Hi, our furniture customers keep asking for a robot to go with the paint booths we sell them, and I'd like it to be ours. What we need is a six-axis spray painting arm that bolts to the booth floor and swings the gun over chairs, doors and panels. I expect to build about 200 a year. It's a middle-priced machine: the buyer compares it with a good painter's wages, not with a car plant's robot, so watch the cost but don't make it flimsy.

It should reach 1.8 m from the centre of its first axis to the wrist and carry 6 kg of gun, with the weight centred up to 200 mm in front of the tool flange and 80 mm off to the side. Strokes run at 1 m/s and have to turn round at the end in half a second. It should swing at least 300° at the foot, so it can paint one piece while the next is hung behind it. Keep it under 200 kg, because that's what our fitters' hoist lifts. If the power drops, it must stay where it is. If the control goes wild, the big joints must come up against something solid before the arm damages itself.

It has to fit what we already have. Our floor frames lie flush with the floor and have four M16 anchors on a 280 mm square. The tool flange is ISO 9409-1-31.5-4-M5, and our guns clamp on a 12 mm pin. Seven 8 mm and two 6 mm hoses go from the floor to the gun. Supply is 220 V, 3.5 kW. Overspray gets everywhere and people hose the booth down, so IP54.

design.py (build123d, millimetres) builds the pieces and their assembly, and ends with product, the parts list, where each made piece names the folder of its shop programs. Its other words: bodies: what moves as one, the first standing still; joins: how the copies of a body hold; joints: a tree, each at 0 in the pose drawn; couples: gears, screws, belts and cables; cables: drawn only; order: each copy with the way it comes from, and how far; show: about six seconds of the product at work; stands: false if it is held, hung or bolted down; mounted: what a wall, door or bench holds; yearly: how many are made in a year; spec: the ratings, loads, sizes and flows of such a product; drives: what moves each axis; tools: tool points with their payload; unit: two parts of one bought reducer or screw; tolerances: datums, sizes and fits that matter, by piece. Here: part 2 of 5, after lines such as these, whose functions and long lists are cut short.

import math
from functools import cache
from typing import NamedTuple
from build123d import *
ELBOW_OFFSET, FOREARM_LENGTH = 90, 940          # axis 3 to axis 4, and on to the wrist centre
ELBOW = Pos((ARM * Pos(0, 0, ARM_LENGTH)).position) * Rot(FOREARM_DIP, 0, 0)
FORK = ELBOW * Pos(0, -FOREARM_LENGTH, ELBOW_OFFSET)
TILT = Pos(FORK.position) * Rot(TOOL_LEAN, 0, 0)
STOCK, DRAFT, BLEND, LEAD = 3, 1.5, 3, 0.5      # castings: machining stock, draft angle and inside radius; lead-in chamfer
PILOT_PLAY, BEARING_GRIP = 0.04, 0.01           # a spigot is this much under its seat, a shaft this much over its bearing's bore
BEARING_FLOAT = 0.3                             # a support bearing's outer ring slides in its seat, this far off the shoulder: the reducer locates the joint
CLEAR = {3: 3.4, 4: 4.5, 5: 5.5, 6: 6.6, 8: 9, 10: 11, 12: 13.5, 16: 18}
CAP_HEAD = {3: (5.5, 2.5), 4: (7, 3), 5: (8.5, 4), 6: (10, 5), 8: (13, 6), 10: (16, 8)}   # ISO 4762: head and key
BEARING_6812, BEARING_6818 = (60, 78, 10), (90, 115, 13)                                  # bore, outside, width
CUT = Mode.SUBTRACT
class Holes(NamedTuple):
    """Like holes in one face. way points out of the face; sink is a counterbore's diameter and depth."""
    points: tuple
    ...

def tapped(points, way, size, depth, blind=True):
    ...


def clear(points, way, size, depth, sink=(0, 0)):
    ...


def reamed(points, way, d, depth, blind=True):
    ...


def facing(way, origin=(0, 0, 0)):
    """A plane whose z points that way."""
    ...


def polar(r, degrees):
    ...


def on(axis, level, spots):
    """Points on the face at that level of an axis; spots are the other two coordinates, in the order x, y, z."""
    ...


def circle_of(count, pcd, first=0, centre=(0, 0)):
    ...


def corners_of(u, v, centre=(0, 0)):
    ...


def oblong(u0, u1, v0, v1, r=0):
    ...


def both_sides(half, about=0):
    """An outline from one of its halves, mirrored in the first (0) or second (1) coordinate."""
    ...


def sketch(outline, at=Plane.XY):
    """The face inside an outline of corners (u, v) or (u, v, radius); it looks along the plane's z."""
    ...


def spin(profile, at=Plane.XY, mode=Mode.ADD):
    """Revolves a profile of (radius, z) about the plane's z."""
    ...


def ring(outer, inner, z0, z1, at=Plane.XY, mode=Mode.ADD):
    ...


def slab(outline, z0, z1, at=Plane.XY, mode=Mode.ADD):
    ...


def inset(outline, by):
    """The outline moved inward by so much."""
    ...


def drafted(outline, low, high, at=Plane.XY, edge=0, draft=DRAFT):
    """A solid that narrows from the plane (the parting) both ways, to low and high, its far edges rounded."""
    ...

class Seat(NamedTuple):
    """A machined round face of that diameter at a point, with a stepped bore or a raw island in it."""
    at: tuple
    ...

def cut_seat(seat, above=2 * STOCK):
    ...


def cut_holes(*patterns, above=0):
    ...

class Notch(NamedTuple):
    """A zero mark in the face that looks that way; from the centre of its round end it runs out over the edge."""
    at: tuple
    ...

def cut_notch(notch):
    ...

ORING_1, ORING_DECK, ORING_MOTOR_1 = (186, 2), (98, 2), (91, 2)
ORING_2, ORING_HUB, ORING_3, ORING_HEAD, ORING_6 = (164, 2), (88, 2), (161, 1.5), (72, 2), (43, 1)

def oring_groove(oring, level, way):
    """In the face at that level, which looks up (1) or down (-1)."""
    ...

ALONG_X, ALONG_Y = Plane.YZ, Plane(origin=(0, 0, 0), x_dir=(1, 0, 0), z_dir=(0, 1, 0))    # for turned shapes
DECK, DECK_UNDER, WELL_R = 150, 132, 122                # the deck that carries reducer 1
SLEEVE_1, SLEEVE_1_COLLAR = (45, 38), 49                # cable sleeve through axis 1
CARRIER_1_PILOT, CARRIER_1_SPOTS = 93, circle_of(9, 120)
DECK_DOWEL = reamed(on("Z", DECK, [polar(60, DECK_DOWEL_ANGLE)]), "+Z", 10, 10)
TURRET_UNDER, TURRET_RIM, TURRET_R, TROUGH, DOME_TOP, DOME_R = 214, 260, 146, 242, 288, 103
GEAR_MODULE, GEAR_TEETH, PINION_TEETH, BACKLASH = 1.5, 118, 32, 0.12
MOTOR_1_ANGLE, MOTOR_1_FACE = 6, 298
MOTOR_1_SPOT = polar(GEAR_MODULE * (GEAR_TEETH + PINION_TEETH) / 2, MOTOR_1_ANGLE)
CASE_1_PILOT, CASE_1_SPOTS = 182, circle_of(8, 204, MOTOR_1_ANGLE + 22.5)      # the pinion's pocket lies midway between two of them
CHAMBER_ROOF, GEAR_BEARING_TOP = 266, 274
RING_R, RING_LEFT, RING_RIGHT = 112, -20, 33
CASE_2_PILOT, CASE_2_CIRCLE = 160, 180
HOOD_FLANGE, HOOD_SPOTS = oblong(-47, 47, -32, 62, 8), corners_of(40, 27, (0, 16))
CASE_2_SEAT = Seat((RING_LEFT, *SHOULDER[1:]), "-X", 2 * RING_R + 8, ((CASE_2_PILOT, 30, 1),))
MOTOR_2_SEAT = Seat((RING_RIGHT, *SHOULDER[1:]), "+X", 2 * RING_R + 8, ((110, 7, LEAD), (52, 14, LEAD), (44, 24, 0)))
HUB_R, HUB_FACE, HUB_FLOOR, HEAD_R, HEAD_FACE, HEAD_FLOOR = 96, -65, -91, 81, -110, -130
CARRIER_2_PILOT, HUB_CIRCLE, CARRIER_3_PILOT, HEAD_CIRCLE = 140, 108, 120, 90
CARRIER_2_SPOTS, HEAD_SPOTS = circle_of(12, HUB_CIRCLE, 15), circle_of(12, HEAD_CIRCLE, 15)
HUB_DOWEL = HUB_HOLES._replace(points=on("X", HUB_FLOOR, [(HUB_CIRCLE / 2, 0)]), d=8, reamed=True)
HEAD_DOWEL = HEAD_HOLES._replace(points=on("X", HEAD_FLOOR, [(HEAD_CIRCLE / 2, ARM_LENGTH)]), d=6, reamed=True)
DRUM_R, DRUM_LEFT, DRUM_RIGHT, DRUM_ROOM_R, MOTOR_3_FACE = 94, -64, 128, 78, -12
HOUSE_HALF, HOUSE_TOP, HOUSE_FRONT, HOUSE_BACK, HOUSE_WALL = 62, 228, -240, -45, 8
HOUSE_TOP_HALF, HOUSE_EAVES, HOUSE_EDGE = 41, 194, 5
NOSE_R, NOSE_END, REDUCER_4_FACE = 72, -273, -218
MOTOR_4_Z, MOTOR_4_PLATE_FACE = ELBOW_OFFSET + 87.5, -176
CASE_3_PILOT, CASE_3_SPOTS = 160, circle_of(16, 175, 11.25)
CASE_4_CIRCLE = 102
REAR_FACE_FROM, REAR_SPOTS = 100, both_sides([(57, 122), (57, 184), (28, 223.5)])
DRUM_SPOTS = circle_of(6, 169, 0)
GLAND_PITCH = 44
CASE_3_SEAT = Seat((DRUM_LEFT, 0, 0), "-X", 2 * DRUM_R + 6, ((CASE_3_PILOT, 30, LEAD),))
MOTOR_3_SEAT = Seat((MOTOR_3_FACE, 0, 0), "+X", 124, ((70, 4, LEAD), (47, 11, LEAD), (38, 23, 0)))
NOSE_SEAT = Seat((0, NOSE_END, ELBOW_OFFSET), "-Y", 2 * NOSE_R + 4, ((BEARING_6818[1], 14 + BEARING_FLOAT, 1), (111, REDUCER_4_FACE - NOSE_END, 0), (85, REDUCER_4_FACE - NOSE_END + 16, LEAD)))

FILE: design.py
# ---------------------------------------------------------------- elbow covers: z = 0 is the sealing face
COVER_WALL, COVER_FLANGE = 4, 8
DRUM_COVER_HEIGHT, DRUM_COVER_HALF, DRUM_COVER_FACET = 74, 58, 24
REAR_COVER_HEIGHT, REAR_MOUTH = 42, oblong(-44, 44, 120, 212, 14)
DRUM_COVER_HOLES = clear(on("Z", COVER_FLANGE, DRUM_SPOTS), "+Z", 5, COVER_FLANGE, (10, 0))
REAR_COVER_HOLES = clear(on("Z", COVER_FLANGE, REAR_SPOTS), "+Z", 4, COVER_FLANGE, (8, 0))


def octagon(half, facet, r):
    return both_sides([(half - facet, -half, r), (half, facet - half, r), (half, half - facet, r), (half - facet, half, r)])


@cache
def drum_cover_outside():
    with BuildPart() as cover:
        spin([(0, -STOCK), (DRUM_R - 1.5, -STOCK), (DRUM_R - 2, COVER_FLANGE + 1.5, 3), (0, COVER_FLANGE + 1.5)])
        add(drafted(octagon(DRUM_COVER_HALF + 3, DRUM_COVER_FACET, 12), 0, DRUM_COVER_HEIGHT, edge=6, draft=2))
        fillet(cover.edges(Select.NEW), BLEND)
    return cover.part


def drum_cover_room():
    return drafted(octagon(DRUM_COVER_HALF + 3 - COVER_WALL, DRUM_COVER_FACET - 2, 9), 0, DRUM_COVER_HEIGHT - COVER_WALL + STOCK + 1, Plane.XY.offset(-STOCK - 1), edge=4, draft=2)


def make_drum_cover():
    with BuildPart() as cover:
        add(drum_cover_outside())
        add(drum_cover_room(), mode=CUT)
        ring(2 * DRUM_R + 4, 0, -2 * STOCK, 0, mode=CUT)
        cut_holes(DRUM_COVER_HOLES, above=3)
    return cover.part


def rear_outline(wall, corner):
    return both_sides([(HOUSE_HALF - wall, 106 + wall, corner), (HOUSE_HALF - wall, HOUSE_EAVES - wall / 3, corner), (HOUSE_TOP_HALF - wall / 2, HOUSE_TOP - wall, corner)])


@cache
def rear_cover_outside():
    with BuildPart() as cover:
        add(drafted(rear_outline(-1, 8), 0, COVER_FLANGE + 1.5 + STOCK, Plane.XY.offset(-STOCK), edge=2, draft=2))
        add(drafted(inset(REAR_MOUTH, 0.3 - COVER_WALL), 0, REAR_COVER_HEIGHT, edge=7, draft=2))
        fillet(cover.edges(Select.NEW), BLEND)
    return cover.part


def rear_cover_room():
    return drafted(REAR_MOUTH, 0, REAR_COVER_HEIGHT - COVER_WALL + STOCK + 1, Plane.XY.offset(-STOCK - 1), edge=3, draft=2)


def make_rear_cover():
    with BuildPart() as cover:
        add(rear_cover_outside())
        add(rear_cover_room(), mode=CUT)
        slab(oblong(-80, 80, 90, 240), -2 * STOCK, 0, mode=CUT)
        cut_holes(REAR_COVER_HOLES, above=3)
    return cover.part


# ---------------------------------------------------------------- cable hood on the turret, z = 0 on its sealing face
HOOD_MOUTH = oblong(-29.5, 29.5, -26, 54, 6)
HOOD_HEIGHT, HOOD_ROOF, HOOD_GLAND_FACE, HOOD_GLAND_Z = 92, 4, 62, 58
GROMMET_HOLE = 34       # a 20 mm plug passes it beside the other four leads
HOOD_HOLES = clear(on("Z", COVER_FLANGE, HOOD_SPOTS), "+Z", 5, COVER_FLANGE, (9.5, 0))
HOOD_GLAND_SEAT = Seat((0, HOOD_GLAND_FACE, HOOD_GLAND_Z), "+Y", 0, ((34, 12, 1),))
HOOD_GLAND_THREADS = tapped(on("Y", HOOD_GLAND_FACE, corners_of(GLAND_PITCH / 2, GLAND_PITCH / 2, (0, HOOD_GLAND_Z))), "+Y", 5, 11, blind=False)
GROMMET_SEAT = Seat((0, 0, HOOD_HEIGHT), "+Z", 0, ((GROMMET_HOLE, HOOD_ROOF + 1, 0),))


@cache
def hood_outside():
    with BuildPart() as hood:
        under = Plane.XY.offset(-STOCK)
        add(drafted(oblong(-47, 47, -32, HOOD_GLAND_FACE + 5.5, 8), 0, COVER_FLANGE + 1.5 + STOCK, under, edge=2))
        add(drafted(oblong(-34, 34, -30.5, HOOD_GLAND_FACE + 5, 7), 0, HOOD_HEIGHT, edge=3))
    return hood.part


def hood_room():
    return drafted(HOOD_MOUTH, 0, HOOD_HEIGHT - HOOD_ROOF + STOCK + 1, Plane.XY.offset(-STOCK - 1), edge=3)


def make_cable_hood():
    with BuildPart() as hood:
        add(hood_outside())
        add(hood_room(), mode=CUT)
        slab(oblong(-60, 60, -50, 80), -2 * STOCK, 0, mode=CUT)
        slab(oblong(-60, 60, HOOD_GLAND_FACE, 80), 0, HOOD_HEIGHT, mode=CUT)
        cut_seat(HOOD_GLAND_SEAT)
        cut_seat(GROMMET_SEAT)
        cut_holes(HOOD_HOLES, HOOD_GLAND_THREADS, above=3)
    return hood.part


# ================================================================ forearm: z runs forward from its flange face
FOREARM_START, COLLAR_END = -292, 240                   # in the elbow's frame, and behind the wrist centre
TUBE_D, TUBE_BORE, TUBE_SPIGOT, TUBE_END_BORE = 75, 61, 72, 36
FOREARM_FLANGE, FOREARM_RIM_STOCK = 14, 2.5      # the rim is turned with the pilot, and locates the tube while its far end is cut
TUBE_LENGTH = FOREARM_LENGTH + FOREARM_START - COLLAR_END + 6
FOREARM_SPOTS, FORK_SPOTS = circle_of(8, 120, 22.5), corners_of(18.5, 18.5)
FOREARM_PILOT, FOREARM_PLAY = 96, 0.1
FOREARM_HOLES = clear(on("Z", FOREARM_FLANGE + 5, FOREARM_SPOTS), "+Z", 6, FOREARM_FLANGE + 5, (11, 11))
FOREARM_SEAT = Seat((0, 0, 0), "-Z", 2 * NOSE_R + 8, ((FOREARM_PILOT, 5, LEAD),))
TUBE_END = [(TUBE_D / 2 + 1, TUBE_LENGTH - 7), *(((TUBE_SPIGOT - PILOT_PLAY) / 2 - dr, TUBE_LENGTH - dz) for dr, dz in ((0, 7), (0, LEAD), (LEAD, 0)))]
TUBE_THREADS = tapped(on("Z", TUBE_LENGTH, FORK_SPOTS), "+Z", 8, 19)
FOREARM_DOWEL_SPOT, FORK_DOWEL_SPOT = (0, -60), (0, 27)
FOREARM_DOWEL, TUBE_DOWEL = reamed(on("Z", 0, [FOREARM_DOWEL_SPOT]), "-Z", 6, 8), reamed(on("Z", TUBE_LENGTH, [FORK_DOWEL_SPOT]), "+Z", 6, 9)


@cache
def forearm_outside():
    with BuildPart() as body:
        end, rim = TUBE_LENGTH + STOCK, NOSE_R + FOREARM_RIM_STOCK
        spin([(0, -STOCK - 5), (rim, -STOCK - 5), (rim, FOREARM_FLANGE, 5), (52, FOREARM_FLANGE + 3, 10), (TUBE_D / 2, 52, 30), (TUBE_D / 2, end + 5), (0, end + 5)])
        add(drafted(oblong(-80, 80, -STOCK - 1.5, end + 1), -80, 80, ALONG_X), mode=Mode.INTERSECT)
    return body.part


@cache
def forearm_room():
    with BuildPart() as room:
        spin([(0, -STOCK - 3), (43, -STOCK - 3), (43, 12, 10), (TUBE_BORE / 2, 48, 30), (TUBE_BORE / 2, TUBE_LENGTH - 50, 10), (TUBE_END_BORE / 2, TUBE_LENGTH - 26, 6), (TUBE_END_BORE / 2, TUBE_LENGTH + 6),
              (0, TUBE_LENGTH + 6)])
    return room.part


def make_forearm_tube():
    with BuildPart() as tube:
        add(forearm_outside())
        add(forearm_room(), mode=CUT)
        cut_seat(FOREARM_SEAT)
        ring(FOREARM_SEAT.face, 2 * NOSE_R, 0, FOREARM_FLANGE + 1, mode=CUT)
        spin([*TUBE_END, (0, TUBE_LENGTH), (0, TUBE_LENGTH + 8), (TUBE_END[0][0], TUBE_LENGTH + 8)], mode=CUT)
        cut_holes(FOREARM_HOLES, TUBE_THREADS, FOREARM_DOWEL, TUBE_DOWEL)
    return tube.part


# ================================================================ fork: origin at the wrist centre
FORK_LEFT, FORK_RIGHT, FORK_GAP, CHEEK_HALF, BARREL_R, FORK_ROOT, SPINE_R = -60, 52, 29.5, 34, 47, 78, 44
CHEEK_END, POCKET_DEPTH = 172, 12
MOTOR_5_FACE, CHEEK_FLOOR, ROOT_WALL = FORK_LEFT + POCKET_DEPTH, FORK_RIGHT - POCKET_DEPTH, 13
MOTOR_5_Y = 132
WRIST_BORE, REDUCER_5_FACE, REDUCER_5_PILOT, REDUCER_5_SPOTS = 78.5, -44, 62, circle_of(8, 70, 22.5)
WRIST_BEARING_FACE = 33
WRIST_COVER_SPOTS = [(-42.5, 0), (90, 28), (90, -28)]
CHEEK_POCKET = [(10, -22, 8), (CHEEK_END - 4, -22, 8), (CHEEK_END - 4, 22, 8), (10, 22, 8)]
MOTOR_5_WINDOW = oblong(MOTOR_5_Y - 23, MOTOR_5_Y + 23, -21, 21, 6.5)
LEAD_NOTCH = oblong(MOTOR_5_Y - 29, MOTOR_5_Y - 10, -8.5, 8.5, 6)   # lets the lead block of motor 5 pass
LEAD_WINDOW = oblong(FORK_ROOT + ROOT_WALL + 3, CHEEK_END - 5, -21, 21, 8.5)     # in the right cheek: the harness comes out behind motor 5, its own leads in front of it
FORK_SLOT = [(-FORK_GAP, -80), (FORK_GAP, -80), (FORK_GAP, FORK_ROOT, 11), (-FORK_GAP, FORK_ROOT, 11)]
MOTOR_5_PLATE_SPOTS = both_sides([(MOTOR_5_Y + 28, 12), (MOTOR_5_Y - 36, 5.5)], 1)      # the front two are reached between the runs of the belt
COLLAR_SCREW_FACE = COLLAR_END - 38

COLLAR_SEAT = Seat((0, COLLAR_END, 0), "+Y", 2 * SPINE_R + 6, ((TUBE_SPIGOT, 6, LEAD),))
REDUCER_5_SEAT = Seat((FORK_LEFT, 0, 0), "-X", 0, ((WRIST_BORE, REDUCER_5_FACE - FORK_LEFT, 0), (REDUCER_5_PILOT, 1 - FORK_LEFT - FORK_GAP, LEAD)))
WRIST_BEARING_SEAT = Seat((FORK_RIGHT, 0, 0), "+X", 0, ((BEARING_6812[1], FORK_RIGHT - WRIST_BEARING_FACE + BEARING_FLOAT, LEAD), (73, 1 + FORK_RIGHT - FORK_GAP, 0)))
COLLAR_HOLES = clear(on("Y", COLLAR_END - 6, FORK_SPOTS), "+Y", 8, COLLAR_END - 6 - COLLAR_SCREW_FACE)
COLLAR_SPOT_FACES = [Seat(p, "-Y", 18) for p in on("Y", COLLAR_SCREW_FACE, FORK_SPOTS)]
COLLAR_DOWEL = reamed(on("Y", COLLAR_END - 6, [FORK_DOWEL_SPOT]), "+Y", 6, 9)
REDUCER_5_THREADS = tapped(on("X", REDUCER_5_FACE, REDUCER_5_SPOTS), "-X", 3, 10)
WRIST_COVER_THREADS = [tapped(on("X", x, WRIST_COVER_SPOTS), way, 3, 8) for x, way in ((FORK_LEFT, "-X"), (FORK_RIGHT, "+X"))]
# The root is cast shut
ROOT_THREADS = tapped(on("Y", FORK_ROOT, FORK_SPOTS), "-Y", 20, ROOT_WALL, blind=False)
ROOT_SPOT_FACES = [Seat(p, "-Y", 21) for p in ROOT_THREADS.points]
EARTH_LANE, TRAY_SPOTS = -1, circle_of(2, 33, 90, (56, 0))
FORK_EARTH_THREADS = tapped(on("X", CHEEK_FLOOR, [(87, EARTH_LANE), (76.5, EARTH_LANE)]), "+X", 5, 8.5)
TRAY_THREADS = tapped(on("X", CHEEK_FLOOR, TRAY_SPOTS), "+X", 3, 7)
ZERO_CHEEK = Notch((FORK_GAP + 5, 0, -BARREL_R), "-Z", (-1, 0, 0), 4)
MOTOR_5_PLATE_THREADS = tapped(on("X", MOTOR_5_FACE, MOTOR_5_PLATE_SPOTS), "-X", 4, 8)


@cache
def fork_outside():
    with BuildPart() as body:
        left, right = FORK_LEFT - STOCK, FORK_RIGHT + STOCK
        add(drafted([(left - 2, 0), (right + 2, 0), (right + 2, CHEEK_END + 6, 12), (42, 206, 12), (-42, 206, 12), (left - 2, CHEEK_END + 4, 12)], -CHEEK_HALF, CHEEK_HALF, edge=2.5))
        ring(2 * BARREL_R, 0, left - 5, right + 5, ALONG_X)
        fillet(body.edges(Select.NEW), 2 * BLEND)
        spin([(0, FORK_ROOT - 20), (CHEEK_HALF - 2, FORK_ROOT - 20), (SPINE_R - 3, FORK_ROOT + 22, 40), (SPINE_R, 200, 100), (SPINE_R, COLLAR_END + 8), (0, COLLAR_END + 8)], ALONG_Y)
        fillet(body.edges(Select.NEW), BLEND)
        add(drafted(oblong(left - 0.8, right + 0.8, -60, COLLAR_END + STOCK + 1), -50, 50), mode=Mode.INTERSECT)
    return body.part


@cache
def fork_gap():
    """The core for the gap between the cheeks and for their bores."""
    with BuildPart() as room:
        gap = FORK_GAP - STOCK
        slab(oblong(-gap, gap, -BARREL_R - 2, FORK_ROOT - STOCK, 9), -BARREL_R - 2, BARREL_R + 2)
        ring(REDUCER_5_PILOT - 2 * STOCK, 0, FORK_LEFT - 6, FORK_RIGHT + 6, ALONG_X)
    return room.part


@cache
def fork_room():
    """The core for the room of motor 5; it runs out through both cheeks and the collar."""
    with BuildPart() as room:
        slab(oblong(-29, 29, -29, 29, 10), FORK_ROOT + ROOT_WALL, COLLAR_SCREW_FACE - STOCK, ALONG_Y)
        slab(inset(MOTOR_5_WINDOW, STOCK), FORK_LEFT - 6, 0, ALONG_X)
        slab(inset(LEAD_WINDOW, STOCK), 0, FORK_RIGHT + 6, ALONG_X)
        ring(TUBE_END_BORE - 4, 0, COLLAR_SCREW_FACE - 10, COLLAR_END + 6, ALONG_Y)
    return room.part


def make_wrist_fork():
    with BuildPart() as fork:
        add(fork_outside())
        add([fork_gap(), fork_room()], mode=CUT)
        slab(FORK_SLOT, -60, 60, mode=CUT)
        for face, s in ((FORK_LEFT, -1), (FORK_RIGHT, 1)):
            slab(oblong(-60, 220, -60, 60), face, s * 80, ALONG_X, CUT)
            slab(CHEEK_POCKET, face - s * POCKET_DEPTH, s * 80, ALONG_X, CUT)
        slab(MOTOR_5_WINDOW, -80, -10, ALONG_X, CUT)
        slab(LEAD_NOTCH, -80, -10, ALONG_X, CUT)
        slab(LEAD_WINDOW, 10, 80, ALONG_X, CUT)
        for seat in (COLLAR_SEAT, REDUCER_5_SEAT, WRIST_BEARING_SEAT, *COLLAR_SPOT_FACES):
            cut_seat(seat)
        for seat in ROOT_SPOT_FACES:
            cut_seat(seat, 12)
        cut_holes(COLLAR_HOLES, COLLAR_DOWEL, REDUCER_5_THREADS, *WRIST_COVER_THREADS, MOTOR_5_PLATE_THREADS, ROOT_THREADS, FORK_EARTH_THREADS, TRAY_THREADS)
        cut_notch(ZERO_CHEEK)
    return fork.part


# ---------------------------------------------------------------- wrist cover, the same on both cheeks: x runs toward the elbow, z = 0 is the sealing face
WRIST_COVER_RIM, WRIST_COVER_HEIGHT, WRIST_COVER_WALL, WRIST_COVER_STOCK = 9.5, 17, 3.5, 2
SPACER_D = 4.5      # rings in the gasket's holes, which the screws draw the cover down on
WRIST_COVER_HOLES = clear(on("Z", WRIST_COVER_RIM, WRIST_COVER_SPOTS), "+Z", 3, WRIST_COVER_RIM, (6, 4.5))


def keyhole(r, half, end, corner, neck=12):
    """A round end about the origin and a strip that runs from it along x."""
    turn = math.acos((half + neck) / (r + neck))
    last = polar(r / math.cos(turn / 2), 90 - math.degrees(turn) / 2)
    waist = ((r + neck) * math.sin(turn) - neck * math.tan(turn / 2), half, neck)
    return both_sides([(end, half, corner), waist, (*last, r), (-r, r, r)], 1)


WRIST_COVER_MOUTH = keyhole(38, 23, CHEEK_END - 5, 9, 8)


@cache
def wrist_cover_outside():
    with BuildPart() as cover:
        under = Plane.XY.offset(-WRIST_COVER_STOCK)
        add(drafted(keyhole(BARREL_R, CHEEK_HALF - 0.5, CHEEK_END, 12), 0, WRIST_COVER_RIM + WRIST_COVER_STOCK, under, edge=4, draft=3))
        add(drafted(keyhole(31, 21.5, CHEEK_END - 6, 14, 6), 0, WRIST_COVER_HEIGHT - 5, Plane.XY.offset(5), edge=3.5, draft=8))
        fillet(cover.edges(Select.NEW), 2)
    return cover.part


@cache
def wrist_cover_room():
    with BuildPart() as room:
        add(drafted(WRIST_COVER_MOUTH, 0, WRIST_COVER_RIM - WRIST_COVER_WALL + 2.5, Plane.XY.offset(-WRIST_COVER_STOCK - 1), edge=2.5, draft=3))
        add(drafted(keyhole(27, 17.5, CHEEK_END - 10, 10, 6), 0, WRIST_COVER_HEIGHT - WRIST_COVER_WALL - 2, Plane.XY.offset(2), edge=2, draft=3))
    return room.part


def make_wrist_cover():
    with BuildPart() as cover:
        add(wrist_cover_outside())
        add(wrist_cover_room(), mode=CUT)
        slab(oblong(-60, 190, -60, 60), -5, 0, mode=CUT)
        cut_holes(WRIST_COVER_HOLES)
    return cover.part


# ================================================================ tilt body: origin at the wrist centre, the tool toward -z
TILT_HALF, TILT_FRONT, TILT_BACK, TILT_SHOULDER, TILT_RIM, TILT_BOTTOM, CAP_TOP = 28.5, -38, 45, 39, 49, -66, 59
MOTOR_6_FACE, CAP_WALL = -41, 3
TILT_POCKET = oblong(-21.5, 21.5, -31, 23, 8.5)         # long toward the front, where the leads of motor 6 go down with it
TILT_SPIGOT = oblong(CAP_WALL - TILT_HALF + 0.15, TILT_HALF - CAP_WALL - 0.15, TILT_FRONT + CAP_WALL + 0.15, TILT_BACK - CAP_WALL - 0.15, 5)
STUB_CIRCLE = 53
OUTPUT_5_SPOTS, STUB_SPOTS, REDUCER_6_SPOTS = circle_of(8, 36, 22.5), circle_of(6, STUB_CIRCLE), circle_of(4, 51, 45)
STUB_PILOT, OUTPUT_5_PILOT, REDUCER_6_PILOT = 46, 22, 42
CAP_SPOTS = [(-14, 44), (14, 44)]

OUTPUT_5_SEAT = Seat((-TILT_HALF, 0, 0), "-X", 0, ((OUTPUT_5_PILOT, 10.5, LEAD),))
STUB_SEAT = Seat((TILT_HALF, 0, 0), "+X", 0, ((STUB_PILOT, 12, LEAD),))
REDUCER_6_SEAT = Seat((0, 0, TILT_BOTTOM), "-Z", 110, ((REDUCER_6_PILOT, 13, LEAD), (30, MOTOR_6_FACE - TILT_BOTTOM + 4, LEAD)))
OUTPUT_5_HOLES = clear(on("X", -21.5, OUTPUT_5_SPOTS), "+X", 4, 7, (8, 3.5))
STUB_THREADS = tapped(on("X", TILT_HALF, STUB_SPOTS), "+X", 3, 8)
REDUCER_6_THREADS = tapped(on("Z", TILT_BOTTOM, REDUCER_6_SPOTS), "-Z", 4, 9)
MOTOR_6_THREADS = tapped(on("Z", MOTOR_6_FACE, circle_of(2, 46, 45)), "+Z", 4, 8.5)
ZERO_BARREL, ZERO_NECK = Notch((TILT_HALF, BARREL_R - 2, 0), "+X", (0, 1, 0), 6), Notch((0, 29.5, TILT_BOTTOM), "-Z", (0, 1, 0), 6)
CAP_THREADS = tapped(on("Y", TILT_BACK - CAP_WALL - 0.15, CAP_SPOTS), "+Y", 3, 7)
TILT_EARTH_THREAD = tapped([(-4, 30, TILT_RIM)], "+Z", 5, 10.5)      # under the cap


@cache
def tilt_outside():
    with BuildPart() as body:
        wide = TILT_HALF + 2
        spin([(0, -wide), (BARREL_R - 1, -wide), (BARREL_R - 0.2, 0), (BARREL_R - 1, wide), (0, wide)], ALONG_X)
        add(drafted(oblong(TILT_FRONT - 0.6, TILT_BACK + 0.6, 5, TILT_RIM + 3, 4), -wide, wide, ALONG_X))
        add(drafted(oblong(TILT_FRONT - 1.6, -4, TILT_BOTTOM - 3, -10, 4), -wide, wide, ALONG_X))
        add(drafted(oblong(0, 29.6, MOTOR_6_FACE - 6.5, -10, 4), -wide, wide, ALONG_X))      # keeps a wall round the pocket's rear corners
        spin([(0, TILT_BOTTOM - 3.5), (30, TILT_BOTTOM - 2.5), (30.2, -20), (0, -20)])
    return body.part


@cache
def tilt_room():
    with BuildPart() as room:
        slab(inset(TILT_POCKET, 2.5), MOTOR_6_FACE + 2.5, TILT_RIM + 4)
        fillet(room.faces().sort_by(Axis.Z)[0].edges(), BLEND)
        ring(25, 0, TILT_BOTTOM - 5, 0)
        ring(STUB_PILOT - 5, 0, 0, TILT_HALF + 3, ALONG_X)
    return room.part


def make_tilt_body():
    with BuildPart() as body:
        add(tilt_outside())
        add(tilt_room(), mode=CUT)
        slab(oblong(-60, 60, -60, 60), TILT_SHOULDER, 70, mode=CUT)
        slab(TILT_SPIGOT, TILT_SHOULDER, TILT_RIM)
        for s in (1, -1):
            slab(oblong(-60, 60, -80, 70), s * TILT_HALF, s * 40, ALONG_X, CUT)
        slab(TILT_POCKET, MOTOR_6_FACE, 70, mode=CUT)
        for seat in (OUTPUT_5_SEAT, STUB_SEAT, REDUCER_6_SEAT):
            cut_seat(seat)
        cut_notch(ZERO_BARREL)
        cut_notch(ZERO_NECK)
        cut_holes(OUTPUT_5_HOLES, above=4)
        cut_holes(STUB_THREADS, REDUCER_6_THREADS, MOTOR_6_THREADS, CAP_THREADS, TILT_EARTH_THREAD)
    return body.part


CAP_OUTLINE = oblong(-TILT_HALF, TILT_HALF, TILT_FRONT, TILT_BACK, 5)
CAP_POCKET = oblong(CAP_WALL - TILT_HALF, TILT_HALF - CAP_WALL, TILT_FRONT + CAP_WALL, TILT_BACK - CAP_WALL, 4.5)
CAP_CHAMFER, CAP_FACET, CAP_STEP, CAP_FLOOR = 3, 7, TILT_RIM + 1, CAP_TOP - 3.5      # the facets are on its front and back
CAP_DOME = oblong(CAP_WALL - TILT_HALF, TILT_HALF - CAP_WALL, TILT_FRONT + CAP_FACET + 2, TILT_BACK - CAP_FACET - 2, 4.5)
CAP_HOLES = clear(on("Y", TILT_BACK, CAP_SPOTS), "+Y", 3, CAP_WALL)


def make_tilt_cap():
    with BuildPart() as cap:
        slab(CAP_OUTLINE, TILT_SHOULDER, CAP_TOP)
        chamfer(cap.faces().sort_by(Axis.Z)[-1].edges(), CAP_CHAMFER)
        for y, way in ((TILT_FRONT, 1), (TILT_BACK, -1)):
            slab([(y, CAP_TOP - CAP_FACET), (y + way * CAP_FACET, CAP_TOP), (y, CAP_TOP)], -TILT_HALF, TILT_HALF, ALONG_X, CUT)
        slab(CAP_POCKET, TILT_SHOULDER, CAP_STEP, mode=CUT)
        slab(CAP_DOME, CAP_STEP, CAP_FLOOR, mode=CUT)
        cut_holes(CAP_HOLES)
    return cap.part


# ================================================================ servo motors (bought): flange face at z = 0, shaft toward +z
class Servo(NamedTuple):
    frame: float        # the square
    pilot: tuple        # diameter, height
    holes: tuple        # count, circle, screw
    shaft: tuple        # diameter, length, key width (0: a flat)
    flange: float
    stator: float       # the lengths of the three sections
    brake: float
    encoder: tuple      # diameter, length
    rotor: float        # magnet diameter
    end: tuple = (6, 18)    # the thread in the shaft's end: size, depth


SERVO_130 = Servo(130, (110, 6), (4, 145, 8), (22, 55, 6), 12, 112, 36, (84, 42), 78)
SERVO_110 = Servo(110, (95, 5), (4, 130, 8), (19, 55, 6), 12, 176, 66, (74, 34), 58)
SERVO_80 = Servo(80, (70, 3), (4, 90, 5), (19, 35, 6), 8, 118, 42, (62, 30), 44)
SERVO_60 = Servo(60, (50, 3), (4, 70, 5), (14, 30, 0), 7, 88, 34, (50, 24), 32, (5, 12))
SERVO_40 = Servo(40, (30, 2.5), (2, 46, 4), (8, 25, 0), 5, 54, 24, (36, 17), 21, (3, 9))
LEAD_BLOCK = (7, 6, 13)     # on the 40 frame: its height, half width, and place before the brake


def servo_holes(m):
    return clear(on("Z", -m.flange, circle_of(m.holes[0], m.holes[1], 45)), "-Z", m.holes[2], m.flange)


def servo_section(m, z0, z1):
    """The finned housing, its corners cut back for the screws and the driver."""
    slab(octagon(m.frame / 2, m.frame * 0.14, m.frame / 25), z0, z1)
    for spot in circle_of(4, m.holes[1], 45):
        ring(CAP_HEAD[m.holes[2]][0] + 2, 0, z0, z1, facing("+Z", (*spot, 0)), CUT)
    if m.frame > 100:
        for turn in (0, 90, 180, 270):
            for u in (-0.25, -0.16, 0.16, 0.25):
                slab(oblong(u * m.frame - 2, u * m.frame + 2, m.frame / 2 - 2, m.frame), z0, z1, Plane.XY.rotated((0, 0, turn)), CUT)


def servo_plug(m, side, z):
    """A keyed socket with its plug, on the +x side: angled toward the flange on the 80 frame."""
    if m.frame == 80:
        slab(oblong(side - 2, m.frame / 2 + 12, -7, 7, 2), z - 8, z + 8)
    elif m.frame > 40:
        d = min(m.frame / 5, 20)
        spin([(0, -2), (d / 2, -2), (d / 2, d * 0.7), (d * 0.35, d), (0, d)], facing("+X", (side, 0, z)))


def plug_tips(m):
    """Where the power lead and the encoder lead end."""
    d = min(m.frame / 5, 20)
    power, encoder = 22 - m.stator, -m.stator - m.brake - m.encoder[1] / 2
    if m.frame == 40:
        return [((m.frame + LEAD_BLOCK[0]) / 2, -LEAD_BLOCK[1], LEAD_BLOCK[2] - m.stator + side) for side in (2.3, -2.3)]
    if m.frame == 80:
        return (m.frame / 2 + 7, 0, power + 8), (m.frame / 2 + 7, 0, encoder + 8)
    return (m.frame / 2 + d, 0, power), (m.encoder[0] / 2 + d, 0, encoder)


def servo_stator(m):
    with BuildPart() as stator:
        servo_section(m, -m.stator, -m.flange)
        slab(octagon(m.frame / 2, m.frame * 0.07, m.frame / 25), -m.flange, 0)
        ring(m.pilot[0] - PILOT_PLAY, 0, 0, m.pilot[1])
        servo_plug(m, m.frame / 2, 22 - m.stator)
        if m.frame == 40:   # its flying leads leave sideways
            height, half, place = LEAD_BLOCK
            slab(oblong(m.frame / 2 - 2, m.frame / 2 + height, -half, half, 1.5), place - m.stator - half, place - m.stator + half)
        ring(m.shaft[0] + 4.1, 0, -m.stator, m.pilot[1], mode=CUT)
        ring(m.rotor + 1, 0, 6 - m.stator, -m.flange - 4, mode=CUT)
        cut_holes(servo_holes(m))
    return stator.part


def servo_brake(m):
    with BuildPart() as brake:
        servo_section(m, -m.stator - m.brake, -m.stator)
        ring(m.shaft[0] + 4.1, 0, -m.stator - m.brake, -m.stator, mode=CUT)
        ring(m.frame * 0.7 + 1, 0, -m.stator - 10, -m.stator - 5, mode=CUT)
    return brake.part


def servo_encoder(m):
    with BuildPart() as encoder:
        top, (d, length) = -m.stator - m.brake, m.encoder
        spin([(0, top - length), (d / 2, top - length, 2), (d / 2, top), (d / 2 - 3, top), (d / 2 - 3, top - length + 6), (0, top - length + 6)])
        servo_plug(m, d / 2, top - length / 2)
    return encoder.part

def servo_rotor(m):
    """Shaft, magnets, brake disc and code disc."""
    with BuildPart() as rotor:
        (d, length, key), back = m.shaft, -m.stator - m.brake
        r, shoulder = (d - 0.02) / 2, m.pilot[1] + 1
        spin([(0, back - 6), (r + 2, back - 6), (r + 2, shoulder), (r, shoulder), (r, length - LEAD), (r - LEAD, length), (0, length)])
        ring(m.rotor, 0, 7 - m.stator, -m.flange - 5)
        ring(m.frame * 0.7, 0, -m.stator - 9.5, -m.stator - 5.5)
        ring(m.encoder[0] - 10, 0, back - 6, back - 4.5)
        if key:
            slab(oblong(0, d / 2 + 2.5, -key / 2, key / 2), shoulder + 4, length - 3)
        else:
            slab(oblong(d / 2 - 0.75, d, -d, d), shoulder + 4, length, mode=CUT)
        ring(m.end[0], 0, length - m.end[1], length, mode=CUT)
    return rotor.part


MOTOR_1 = Pos(*MOTOR_1_SPOT, MOTOR_1_FACE) * Rot(0, 180, 0)
MOTOR_2 = facing("-X", MOTOR_2_SEAT.at).location
MOTOR_3 = ELBOW * facing("-X", MOTOR_3_SEAT.at).location * Rot(0, 0, 180)
MOTOR_PLATE_4, MOTOR_PLATE_5 = 6, 4                     # thicknesses
MOTOR_4 = ELBOW * facing("-Y", (0, MOTOR_4_PLATE_FACE + MOTOR_PLATE_4, MOTOR_4_Z)).location * Rot(0, 0, -90)
MOTOR_5 = FORK * facing("-X", (MOTOR_5_FACE, MOTOR_5_Y, 0)).location * Rot(0, 0, 180)
MOTOR_6 = TILT * facing("-Z", (0, 0, MOTOR_6_FACE)).location * Rot(0, 0, 90)

# ================================================================ cycloidal reducers (bought); their discs, cranks and pins stay undrawn
# Axis 1, hollow, size 50C, in the turret's frame. The carrier stands on the base, the case turns with the turret
CASE_1_FLANGE, CASE_1_D = 22, 222
SUN_1_TOP, GEAR_WIDTH = 247, 14
CASE_1_HOLES = clear(on("Z", TURRET_UNDER - CASE_1_FLANGE, CASE_1_SPOTS), "-Z", 8, CASE_1_FLANGE)
CARRIER_1_THREADS = tapped(on("Z", DECK, CARRIER_1_SPOTS), "-Z", 10, 20)
GEAR_SPOTS, GEAR_PILOT = circle_of(6, 82), 70
SUN_1_THREADS = tapped(on("Z", SUN_1_TOP, GEAR_SPOTS), "+Z", 5, 8, blind=False)
CARRIER_1_DOWEL = reamed(DECK_DOWEL.points, "-Z", DECK_DOWEL.d, 10.5)
CARRIER_1_WAYS = Holes(on("Z", 227, circle_of(3, 76, 90)), "+Z", 8, 227 - DECK + 4)      # the grease rises through the discs


def make_reducer_1_case():
    with BuildPart() as case:
        r, low = (CASE_1_PILOT - PILOT_PLAY) / 2, TURRET_UNDER - CASE_1_FLANGE
        spin([(75.05, DECK + 6), (r, DECK + 6), (r, low), (CASE_1_D / 2, low), (CASE_1_D / 2, TURRET_UNDER), (r, TURRET_UNDER), (r, 227), (r - 1, 228), (75.05, 228), (75.05, 206), (80.05, 206), (80.05, 178),
              (75.05, 178)])
        oring_groove(ORING_1, TURRET_UNDER, 1)
        cut_holes(CASE_1_HOLES)
    return case.part


def make_reducer_1_carrier():
    with BuildPart() as carrier:
        r = (CARRIER_1_PILOT - PILOT_PLAY) / 2
        spin([(24, DECK - 4), (r, DECK - 4), (r, DECK), (75, DECK), (75, 178.1), (80, 178.1), (80, 205.9), (75, 205.9), (75, 227), (30.03, 227), (30.03, 213.9), (24, 213.9)])
        for spot in circle_of(3, 108, 30):
            ring(46, 0, 227, 236, facing("+Z", (*spot, 0)))
        cut_holes(CARRIER_1_THREADS, CARRIER_1_DOWEL, CARRIER_1_WAYS)
    return carrier.part


def make_reducer_1_sun():
    with BuildPart() as sun:
        r, seat, shoulder = (GEAR_PILOT - PILOT_PLAY) / 2, (BEARING_6812[0] + BEARING_GRIP) / 2, GEAR_BEARING_TOP - 10
        spin([(25, 214), (30, 214), (30, SUN_1_TOP - 8), (46, SUN_1_TOP - 8), (46, SUN_1_TOP), (r, SUN_1_TOP), (r, shoulder - 3), (32.5, shoulder - 3), (32.5, shoulder), (seat, shoulder),
              (seat, GEAR_BEARING_TOP - 0.5), (25, GEAR_BEARING_TOP - 0.5)])
        cut_holes(SUN_1_THREADS)
    return sun.part


# Axis 2, size 80, and axis 3, size 40E: the mounting face of the case at z = 0, the output toward +z
REDUCER_2 = facing("-X", CASE_2_SEAT.at).location
REDUCER_3 = ELBOW * facing("-X", CASE_3_SEAT.at).location
CASE_2_D, CASE_2_LENGTH, OUTPUT_2 = 196, 43, RING_LEFT - HUB_FACE + 6
CASE_3_D, CASE_3_FLANGE, CASE_3_LENGTH, OUTPUT_3 = 190, 24, 44, DRUM_LEFT - HEAD_FACE + 4
CASE_2_THREADS = tapped(on("Z", 0, circle_of(16, CASE_2_CIRCLE)), "-Z", 8, 20)
CASE_3_HOLES = clear(on("Z", CASE_3_FLANGE, CASE_3_SPOTS), "+Z", 8, CASE_3_FLANGE)
CARRIER_2_THREADS = tapped(on("Z", OUTPUT_2, CARRIER_2_SPOTS), "+Z", 10, 19)
CARRIER_3_THREADS = tapped(on("Z", OUTPUT_3, HEAD_SPOTS), "+Z", 8, 18)
CARRIER_2_DOWEL, CARRIER_3_DOWEL = reamed([(HUB_CIRCLE / 2, 0, OUTPUT_2)], "+Z", HUB_DOWEL.d, 12), reamed([(HEAD_CIRCLE / 2, 0, OUTPUT_3)], "+Z", HEAD_DOWEL.d, 10)


def cycloidal_case(pilot, bore, outside, oring):
    r, inner = (pilot - PILOT_PLAY) / 2, bore / 2 + 0.03
    spin([(inner, -28), (r - 1, -28), (r, -27), (r, 0), *outside, (inner, outside[-1][1]), (inner, 22), (inner + 4, 22), (inner + 4, -4), (inner, -4)])
    oring_groove(oring, 0, -1)


def cycloidal_carrier(pilot, output, stem, oring):
    r = (pilot - PILOT_PLAY) / 2
    spin([(20, -26), (r, -26), (r, -3.9), (r + 4, -3.9), (r + 4, 21.9), (r, 21.9), (r, output - LEAD), (r - LEAD, output), (stem / 2 + 0.05, output), (stem / 2 + 0.05, 16), (20, 16)])
    oring_groove(oring, output, 1)


def make_reducer_2_case():
    with BuildPart() as case:
        cycloidal_case(CASE_2_PILOT, CARRIER_2_PILOT, [(CASE_2_D / 2 - 1, 0), (CASE_2_D / 2, 1), (CASE_2_D / 2, CASE_2_LENGTH - 1), (CASE_2_D / 2 - 1, CASE_2_LENGTH)], ORING_2)
        cut_holes(CASE_2_THREADS)
    return case.part


def make_reducer_2_carrier():
    with BuildPart() as carrier:
        cycloidal_carrier(CARRIER_2_PILOT, OUTPUT_2, 24, ORING_HUB)
        cut_holes(CARRIER_2_THREADS, CARRIER_2_DOWEL)
    return carrier.part


def make_reducer_3_case():
    with BuildPart() as case:
        cycloidal_case(CASE_3_PILOT, CARRIER_3_PILOT, [(CASE_3_D / 2, 0), (CASE_3_D / 2, CASE_3_FLANGE), (80, CASE_3_FLANGE), (80, CASE_3_LENGTH)], ORING_3)
        cut_holes(CASE_3_HOLES)
    return case.part


def make_reducer_3_carrier():
    with BuildPart() as carrier:
        cycloidal_carrier(CARRIER_3_PILOT, OUTPUT_3, 20, ORING_HEAD)
        cut_holes(CARRIER_3_THREADS, CARRIER_3_DOWEL)
    return carrier.part


INPUT_2, INPUT_3 = (35, 24, 94), (30, 20, 84)           # hub, stem, and the tip's distance from the motor's flange


def input_gear(m, hub, stem, tip):
    """In the motor's frame: keyed on its shaft and drawn against the shoulder by a screw."""
    with BuildPart() as gear:
        d, length, key = m.shaft
        spin([(d / 2, m.pilot[1] + 1), (hub / 2, m.pilot[1] + 1), (hub / 2, length + 6), (stem / 2, length + 10), (stem / 2, tip), (3.3, tip), (3.3, length + 1), (d / 2, length + 1)])
        slab(oblong(0, d / 2 + 2.8, -key / 2, key / 2), 0, length + 1, mode=CUT)
    return gear.part


# ================================================================ strain wave reducers (bought): the mounting face at z = 0, the output toward +z
REDUCER_4 = ELBOW * facing("-Y", (0, REDUCER_4_FACE, ELBOW_OFFSET)).location
CASE_4_FLANGE, OUTPUT_4, INPUT_4_END, INPUT_4_D, OUTPUT_4_PILOT = 18, 38, -35, 38, 56
OUTPUT_4_SPOTS = circle_of(12, 72, 15)
CASE_4_HOLES = clear(on("Z", CASE_4_FLANGE, circle_of(12, CASE_4_CIRCLE, 15)), "+Z", 4, CASE_4_FLANGE)
OUTPUT_4_THREADS = tapped(on("Z", OUTPUT_4, OUTPUT_4_SPOTS), "+Z", 4, 10)
REDUCER_5 = FORK * facing("+X", (REDUCER_5_FACE, 0, 0)).location
CASE_5_FLANGE, OUTPUT_5, INPUT_5_END, INPUT_5_D = 11, -TILT_HALF - REDUCER_5_FACE, -28, 8
CASE_5_HOLES = clear(on("Z", -CASE_5_FLANGE, REDUCER_5_SPOTS), "-Z", 3, CASE_5_FLANGE)
OUTPUT_5_THREADS = tapped(on("Z", OUTPUT_5, OUTPUT_5_SPOTS), "+Z", 4, 8)
REDUCER_6 = TILT * facing("-Z", (0, 0, TILT_BOTTOM)).location
CASE_6_D, CASE_6_LENGTH, OUTPUT_6, OUTPUT_6_PILOT = 60, 17, 26, 16
INPUT_6_HUB, INPUT_6_WEB = 15, (0.5, 2.5)
ISO_CIRCLE = 31.5
OUTPUT_6_SPOTS = [polar(15, middle + side) for middle in (90, 180, 270) for side in (-15, 15)]
CASE_6_HOLES = clear(on("Z", CASE_6_LENGTH, REDUCER_6_SPOTS), "+Z", 4, CASE_6_LENGTH, (7.4, 4.5))
OUTPUT_6_THREADS = tapped(on("Z", OUTPUT_6, OUTPUT_6_SPOTS), "+Z", 3, 8)


def make_reducer_4_case():
    with BuildPart() as case:
        r = (85 - PILOT_PLAY) / 2
        spin([(19.05, -8), (r - LEAD, -8), (r, -7.5), (r, 0), (55, 0), (55, CASE_4_FLANGE), (40.05, CASE_4_FLANGE), (40.05, 6), (31, 6), (31, 26), (30.4, 26), (30.4, -1), (19.05, -1)])
        cut_holes(CASE_4_HOLES)
    return case.part


def make_reducer_4_output():
    with BuildPart() as output:
        spin([(31.1, 6.1), (40, 6.1), (40, CASE_4_FLANGE + 0.1), (43, CASE_4_FLANGE + 0.1), (43, OUTPUT_4), (OUTPUT_4_PILOT / 2, OUTPUT_4), (OUTPUT_4_PILOT / 2, OUTPUT_4 - 4), (19.05, OUTPUT_4 - 4),
              (19.05, 27), (31.1, 27)])
        cut_holes(OUTPUT_4_THREADS)
    return output.part


def make_reducer_4_input():
    with BuildPart() as shaft:
        r = (INPUT_4_D - 0.02) / 2
        spin([(14.5, INPUT_4_END), (r, INPUT_4_END), (r, -0.9), (24, -0.9), (24, 14), (30.3, 14), (30.3, 26), (r, 26), (r, 33), (14.5, 33)])
        slab(oblong(r - 0.75, 30, -20, 20), INPUT_4_END, -12, mode=CUT)
    return shaft.part


def make_reducer_5_case():
    with BuildPart() as case:
        r = (REDUCER_5_PILOT - PILOT_PLAY) / 2
        spin([(5.05, -CASE_5_FLANGE - 2), (20, -CASE_5_FLANGE - 2), (22, -CASE_5_FLANGE), (39, -CASE_5_FLANGE), (39, 0), (r, 0), (r, 12.5), (r - LEAD, 13), (25.05, 13), (25.05, 1), (21.05, 1), (21.05, -8), (5.05, -8)])
        cut_holes(CASE_5_HOLES)
    return case.part


def make_reducer_5_output():
    with BuildPart() as output:
        r = (OUTPUT_5_PILOT - PILOT_PLAY) / 2
        spin([(0, 1.1), (25, 1.1), (25, OUTPUT_5), (r, OUTPUT_5), (r, OUTPUT_5 + 2), (r - LEAD, OUTPUT_5 + 2.5), (0, OUTPUT_5 + 2.5)])
        cut_holes(OUTPUT_5_THREADS)
    return output.part


def make_reducer_5_input():
    with BuildPart() as shaft:
        r = (INPUT_5_D - 0.02) / 2
        spin([(0, INPUT_5_END), (r, INPUT_5_END), (r, -14), (5, -14), (5, -7.9), (21, -7.9), (21, 0.9), (0, 0.9)])
        slab(oblong(r - 0.75, 9, -9, 9), INPUT_5_END, -15, mode=CUT)
    return shaft.part


def make_reducer_6_case():
    with BuildPart() as case:
        r = (REDUCER_6_PILOT - PILOT_PLAY) / 2
        spin([(17.55, -12), (r - LEAD, -12), (r, -11.5), (r, 0), (CASE_6_D / 2, 0), (CASE_6_D / 2, CASE_6_LENGTH - 1), (CASE_6_D / 2 - 1, CASE_6_LENGTH), (20.55, CASE_6_LENGTH), (20.55, 6), (17.55, 6)])
        oring_groove(ORING_6, 0, -1)
        cut_holes(CASE_6_HOLES)
    return case.part


def make_reducer_6_output():
    with BuildPart() as output:
        r = (OUTPUT_6_PILOT - PILOT_PLAY) / 2
        spin([(0, 6.1), (20.5, 6.1), (20.5, OUTPUT_6), (r, OUTPUT_6), (r, OUTPUT_6 + 2), (r - LEAD, OUTPUT_6 + 2.5), (0, OUTPUT_6 + 2.5)])
        cut_holes(OUTPUT_6_THREADS)
    return output.part


def make_reducer_6_input():
    """The wave generator: its bore is flatted, an end screw draws its hub against the shaft's shoulder, and the seal runs on that hub."""
    with BuildPart() as wave:
        r, hub, (floor, seat) = SERVO_40.shaft[0] / 2, INPUT_6_HUB / 2, INPUT_6_WEB
        shoulder = TILT_BOTTOM - MOTOR_6_FACE + SERVO_40.pilot[1] + 1
        spin([(r, shoulder), (hub - 0.8, shoulder), (hub, shoulder + 2.5), (hub, -11), (17.5, -11), (17.5, 5.9), (3.5, 5.9), (3.5, seat), (CLEAR[3] / 2, seat), (CLEAR[3] / 2, floor), (r, floor)])
        slab(oblong(r - 0.74, r + 0.5, -r, r), -11, floor)
    return wave.part


# ================================================================ bearings and seals (bought), standing on z = 0
def bearing_inner(bore, outside, width):
    with BuildPart() as inner:
        r = bore / 2 + (outside - bore) * 0.16
        spin([(bore / 2, 0), (r, 0), (r, width * 0.25), (r + (outside - bore) * 0.17, width * 0.25, 1), (r + (outside - bore) * 0.17, width * 0.75, 1), (r, width * 0.75), (r, width), (bore / 2, width)])
    return inner.part


def bearing_outer(bore, outside, width):
    with BuildPart() as outer:
        r, race = bore / 2 + (outside - bore) * 0.16 + 0.05, bore / 2 + (outside - bore) * 0.33 + 0.03
        spin([(outside / 2, 0), (outside / 2, width), (race, width), (race, width - 0.4), (r, width - 0.4), (r, width * 0.75 + 0.03), (race, width * 0.75 + 0.03), (race, width * 0.25 - 0.03),
              (r, width * 0.25 - 0.03), (r, 0.4), (race, 0.4), (race, 0)])
    return outer.part


def lip_seal(shaft, outside, width):
    """Its lip looks along +z, toward the grease. Lip and case are drawn as fitted, without their oversize"""
    with BuildPart() as seal:
        r, big = shaft / 2, outside / 2
        spin([(big, 0), (big, width), (big - 1.5, width), (big - 1.5, 1.5), (r + 2.5, 1.5), (r + 2.5, width - 1), (r, width - 1), (r, width - 2.5), (r + 1, 0)])
    return seal.part


def o_ring(bore, cord):
    with BuildPart() as seal:
        Torus((bore + cord) / 2, cord / 2)
    return seal.part


# ================================================================ turned pieces: (radius, z) from one end to the other, outside and bore
def turned(outside, bore=()):
    """Revolves a piece; without a bore it is solid."""
    return spin(list(outside) + (list(reversed(bore)) if bore else [(0, outside[-1][1]), (0, outside[0][1])]))


def steps(*lands, lead=LEAD, inside=False):
    """A turned outline from lands (diameter, from z, to z), chamfered at each free corner."""
    out, way = [], -1 if inside else 1
    for k, (d, z0, z1) in enumerate(lands):
        r = d / 2
        before, after = (j < 0 or j == len(lands) or way * (d - lands[j][0]) > 3 * lead for j in (k - 1, k + 1))
        out += [(r - way * lead, z0), (r, z0 + lead)] if before else [(r, z0)]
        out += [(r, z1 - lead), (r - way * lead, z1)] if after else [(r, z1)]
    return out


def gear_outline(teeth):
    """Involute teeth of 20 degrees, one of them on +x."""
    pitch_r = GEAR_MODULE * teeth / 2
    base, root, tip = pitch_r * math.cos(math.radians(20)), pitch_r - 1.25 * GEAR_MODULE, pitch_r + GEAR_MODULE

    def half(r):
        roll = math.acos(min(base / r, 1))
        return math.degrees((math.pi * GEAR_MODULE / 2 - BACKLASH) / (2 * pitch_r) + math.tan(math.radians(20)) - math.radians(20) - math.tan(roll) + roll)

    edges, step = [], 360 / teeth
    for k in range(teeth):
        for side in (-1, 1):
            edges.append(Edge.make_three_point_arc(*(polar(r, k * step + side * half(r)) for r in (root, pitch_r, tip))))
        edges.append(Edge.make_line(polar(tip, k * step - half(tip)), polar(tip, k * step + half(tip))))
        edges.append(Edge.make_line(polar(root, k * step + half(root)), polar(root, (k + 1) * step - half(root))))
    return Face(Wire(edges))


# Axis 1: cable sleeve, centre gear and pinion
SLEEVE_1_GRIP, SLEEVE_1_TAPER = 0.06, (4, 15)       # the taper's length and angle: the seal's lip slides on over it
SLEEVE_1_OUTSIDE = [*steps((SLEEVE_1[0] + SLEEVE_1_GRIP, DECK_UNDER, DECK - 9), (SLEEVE_1_COLLAR, DECK - 9, DECK - 5), (SLEEVE_1[0], DECK - 5, DOME_TOP))[:-2], (SLEEVE_1[0] / 2, DOME_TOP),
                    (SLEEVE_1[0] / 2 - SLEEVE_1_TAPER[0] * math.tan(math.radians(SLEEVE_1_TAPER[1])), DOME_TOP + SLEEVE_1_TAPER[0])]
# An acetal bush with a bell mouth is pressed into each end of the sleeve, and keeps the harness off the steel; its z = 0 is under its flange
BUSH_SEAT, BUSH_GRIP, BUSH_LENGTH, BUSH_FLANGE, BUSH_BORE, BUSH_MOUTHS = 39, 0.1, 16, (44, 6), 32, (2, 5)
SLEEVE_1_TOP = DOME_TOP + SLEEVE_1_TAPER[0]
BUSH_ENDS = (DECK_UNDER + BUSH_LENGTH + 1, SLEEVE_1_TOP - BUSH_LENGTH - 1)
SLEEVE_1_BORE = steps((BUSH_SEAT, DECK_UNDER, BUSH_ENDS[0]), (SLEEVE_1[1], *BUSH_ENDS), (BUSH_SEAT, BUSH_ENDS[1], SLEEVE_1_TOP), inside=True)
BUSH_OUTSIDE = steps((BUSH_SEAT + BUSH_GRIP, -BUSH_LENGTH, 0), (BUSH_FLANGE[0], 0, BUSH_FLANGE[1]))
GEAR_OUTSIDE, GEAR_BORE = steps((GEAR_MODULE * (GEAR_TEETH + 2), 0, GEAR_WIDTH)), steps((GEAR_PILOT, 0, GEAR_WIDTH), inside=True)
GEAR_HOLES = clear(on("Z", GEAR_WIDTH, GEAR_SPOTS), "+Z", 5, GEAR_WIDTH, (9.5, 5.5))
PINION_START, PINION_TEETH_FROM, PINION_END = SERVO_110.pilot[1] + 1, 35, SERVO_110.shaft[1] + 1
PINION_OUTSIDE = steps((34, PINION_START, PINION_TEETH_FROM), (GEAR_MODULE * (PINION_TEETH + 2), PINION_TEETH_FROM, PINION_END))
PINION_BORE = steps((SERVO_110.shaft[0], PINION_START, PINION_END), inside=True)
KEYWAY = (SERVO_110.shaft[2], SERVO_110.shaft[0] / 2 + 2.8)      # DIN 6885: width, and depth from the axis
GEAR = Pos(0, 0, SUN_1_TOP) * Rot(0, 0, MOTOR_1_ANGLE + 180 / GEAR_TEETH)
ROTOR_1 = Pos(*MOTOR_1_SPOT, MOTOR_1_FACE) * Rot(0, 0, MOTOR_1_ANGLE) * Rot(180, 0, 0)


def make_axis_1_sleeve():
    with BuildPart() as sleeve:
        turned(SLEEVE_1_OUTSIDE, SLEEVE_1_BORE)
    return sleeve.part


def make_sleeve_bush():
    with BuildPart() as bush:
        turned(BUSH_OUTSIDE, [(BUSH_BORE / 2, z, r) for z, r in zip((-BUSH_LENGTH, BUSH_FLANGE[1]), BUSH_MOUTHS)])
    return bush.part


def make_centre_gear():
    with BuildPart() as gear:
        turned(GEAR_OUTSIDE, GEAR_BORE)
        extrude(gear_outline(GEAR_TEETH), GEAR_WIDTH, dir=(0, 0, 1), mode=Mode.INTERSECT)
        cut_holes(GEAR_HOLES)
    return gear.part


def make_pinion():
    with BuildPart() as pinion:
        turned(PINION_OUTSIDE, PINION_BORE)
        extrude(gear_outline(PINION_TEETH), PINION_END, dir=(0, 0, 1), mode=Mode.INTERSECT)
        slab(oblong(0, KEYWAY[1], -KEYWAY[0] / 2, KEYWAY[0] / 2), 0, PINION_END, mode=CUT)
    return pinion.part


# Belt stages, HTD teeth
class Pulley(NamedTuple):
    teeth: int
    pitch: float
    bore: float
    z0: float           # the toothed width
    z1: float
    screw: tuple        # set screw: size, z, length


HTD = {5: (1.14, 3.1, 2.1, 1.6), 3: (0.76, 2.06, 1.2, 1.1)}     # pitch less outside diameter, groove width and depth, belt back
PULLEY_4 = Pulley(36, 5, INPUT_4_D, INPUT_4_END, INPUT_4_END + 13, (4, INPUT_4_END + 17.5, 6))
PULLEY_5 = Pulley(30, 3, INPUT_5_D, INPUT_5_END, INPUT_5_END + 8.5, (3, INPUT_5_END + 11.3, 4))
MOTOR_PULLEY_4 = Pulley(36, 5, SERVO_60.shaft[0], 14, 25, (4, 19.5, 8))
MOTOR_PULLEY_5 = Pulley(24, 3, SERVO_40.shaft[0], 16, 23.5, (3, 11.5, 4))
PULLEY_4_HUB, PULLEY_5_HUB = (50, 9), (16, 5.5)


def pulley_d(p):
    return p.teeth * p.pitch / math.pi - HTD[p.pitch][0]


def pulley_outside(p, hub):
    return steps((pulley_d(p), p.z0, p.z1), (hub[0], p.z1, p.z1 + hub[1]), lead=0.3)


def pulley_bore(p, hub):
    return steps((p.bore, p.z0, p.z1 + hub[1]), lead=0.3, inside=True)


def set_screw_hole(p, d):
    return tapped([(d / 2, 0, p.screw[1])], "+X", p.screw[0], (d - p.bore) / 2 + 1, blind=False)


def cut_teeth(p):
    _, width, depth, _ = HTD[p.pitch]
    r = pulley_d(p) / 2
    groove = Solid.extrude(sketch([(r - depth, -width / 2, width / 2), (r + 2, -width / 2), (r + 2, width / 2), (r - depth, width / 2, width / 2)], Plane.XY.offset(p.z0)), (0, 0, p.z1 - p.z0))
    add([groove.rotate(Axis.Z, 360 * k / p.teeth) for k in range(p.teeth)], mode=CUT)


def driven_pulley(p, hub):
    with BuildPart() as pulley:
        turned(pulley_outside(p, hub), pulley_bore(p, hub))
        cut_teeth(p)
        cut_holes(set_screw_hole(p, hub[0]))
    return pulley.part


def make_axis_4_pulley():
    return driven_pulley(PULLEY_4, PULLEY_4_HUB)


def make_axis_5_pulley():
    return driven_pulley(PULLEY_5, PULLEY_5_HUB)


def motor_pulley(p, hub):
    """Bought, with two flanges."""
    with BuildPart() as pulley:
        ring(pulley_d(p), p.bore, p.z0, p.z1)
        cut_teeth(p)
        for z in (p.z0 - 1, p.z1):
            ring(pulley_d(p) + 4, p.bore, z, z + 1)
        ring(hub, p.bore, 8, p.z0 - 1)
        cut_holes(set_screw_hole(p, pulley_d(p) if p.screw[1] > p.z0 else hub))
    return pulley.part


def belt(first, second, distance, width):
    """Round a pulley on the origin and one along x; its teeth stay undrawn."""
    def hull(extra):
        a, b = pulley_d(first) / 2 + extra, pulley_d(second) / 2 + extra
        turn = math.degrees(math.acos((a - b) / distance))
        ends = [polar(a, turn), polar(a, -turn), Vector(distance, 0) + polar(b, -turn), Vector(distance, 0) + polar(b, turn)]
        return Wire([Edge.make_three_point_arc(ends[0], (-a, 0), ends[1]), Edge.make_line(ends[1], ends[2]), Edge.make_three_point_arc(ends[2], (distance + b, 0), ends[3]), Edge.make_line(ends[3], ends[0])])

    with BuildPart() as band:
        extrude(Face(hull(HTD[first.pitch][3]), [hull(0.01)]), width / 2, both=True)
    return band.part


# Axis 4: output flange and cable sleeve, in the reducer's frame
OUTPUT_FACE, OUTPUT_RECESS = REDUCER_4_FACE - FOREARM_START, OUTPUT_4 + 18
BEARING_4_Z = REDUCER_4_FACE - NOSE_END - NOSE_SEAT.steps[0][1] + BEARING_FLOAT
SLEEVE_4, SLEEVE_4_SPOTS = (27, 22), circle_of(3, 37)
OUTPUT_OUTSIDE = steps((OUTPUT_4_PILOT - PILOT_PLAY, OUTPUT_4 - 3, OUTPUT_4), (BEARING_6818[0] + BEARING_GRIP, OUTPUT_4, BEARING_4_Z + BEARING_6818[2]), (97, BEARING_4_Z + BEARING_6818[2], OUTPUT_FACE - 17),
                       (2 * NOSE_R, OUTPUT_FACE - 17, OUTPUT_FACE), (FOREARM_PILOT - FOREARM_PLAY, OUTPUT_FACE, OUTPUT_FACE + 4))
OUTPUT_BORE = steps((SLEEVE_4[0], OUTPUT_4 - 3, OUTPUT_RECESS), (84, OUTPUT_RECESS, OUTPUT_FACE + 4), inside=True)
OUTPUT_HOLES = clear(on("Z", OUTPUT_RECESS, OUTPUT_4_SPOTS), "+Z", 4, OUTPUT_RECESS - OUTPUT_4)
OUTPUT_THREADS = tapped(on("Z", OUTPUT_FACE, FOREARM_SPOTS), "+Z", 6, 17, blind=False)
OUTPUT_DOWEL = reamed(on("Z", OUTPUT_FACE, [FOREARM_DOWEL_SPOT]), "+Z", FOREARM_DOWEL.d, 9)
ZERO_RIM = Notch((NOSE_R - 2, 0, OUTPUT_FACE), "+Z", (1, 0, 0), 17.5)
SLEEVE_4_THREADS = tapped(on("Z", OUTPUT_RECESS, SLEEVE_4_SPOTS), "+Z", 3, 8)
SLEEVE_4_OUTSIDE = steps((SLEEVE_4[0] - 0.15, INPUT_4_END - 3, OUTPUT_RECESS), (45, OUTPUT_RECESS, OUTPUT_RECESS + 4))
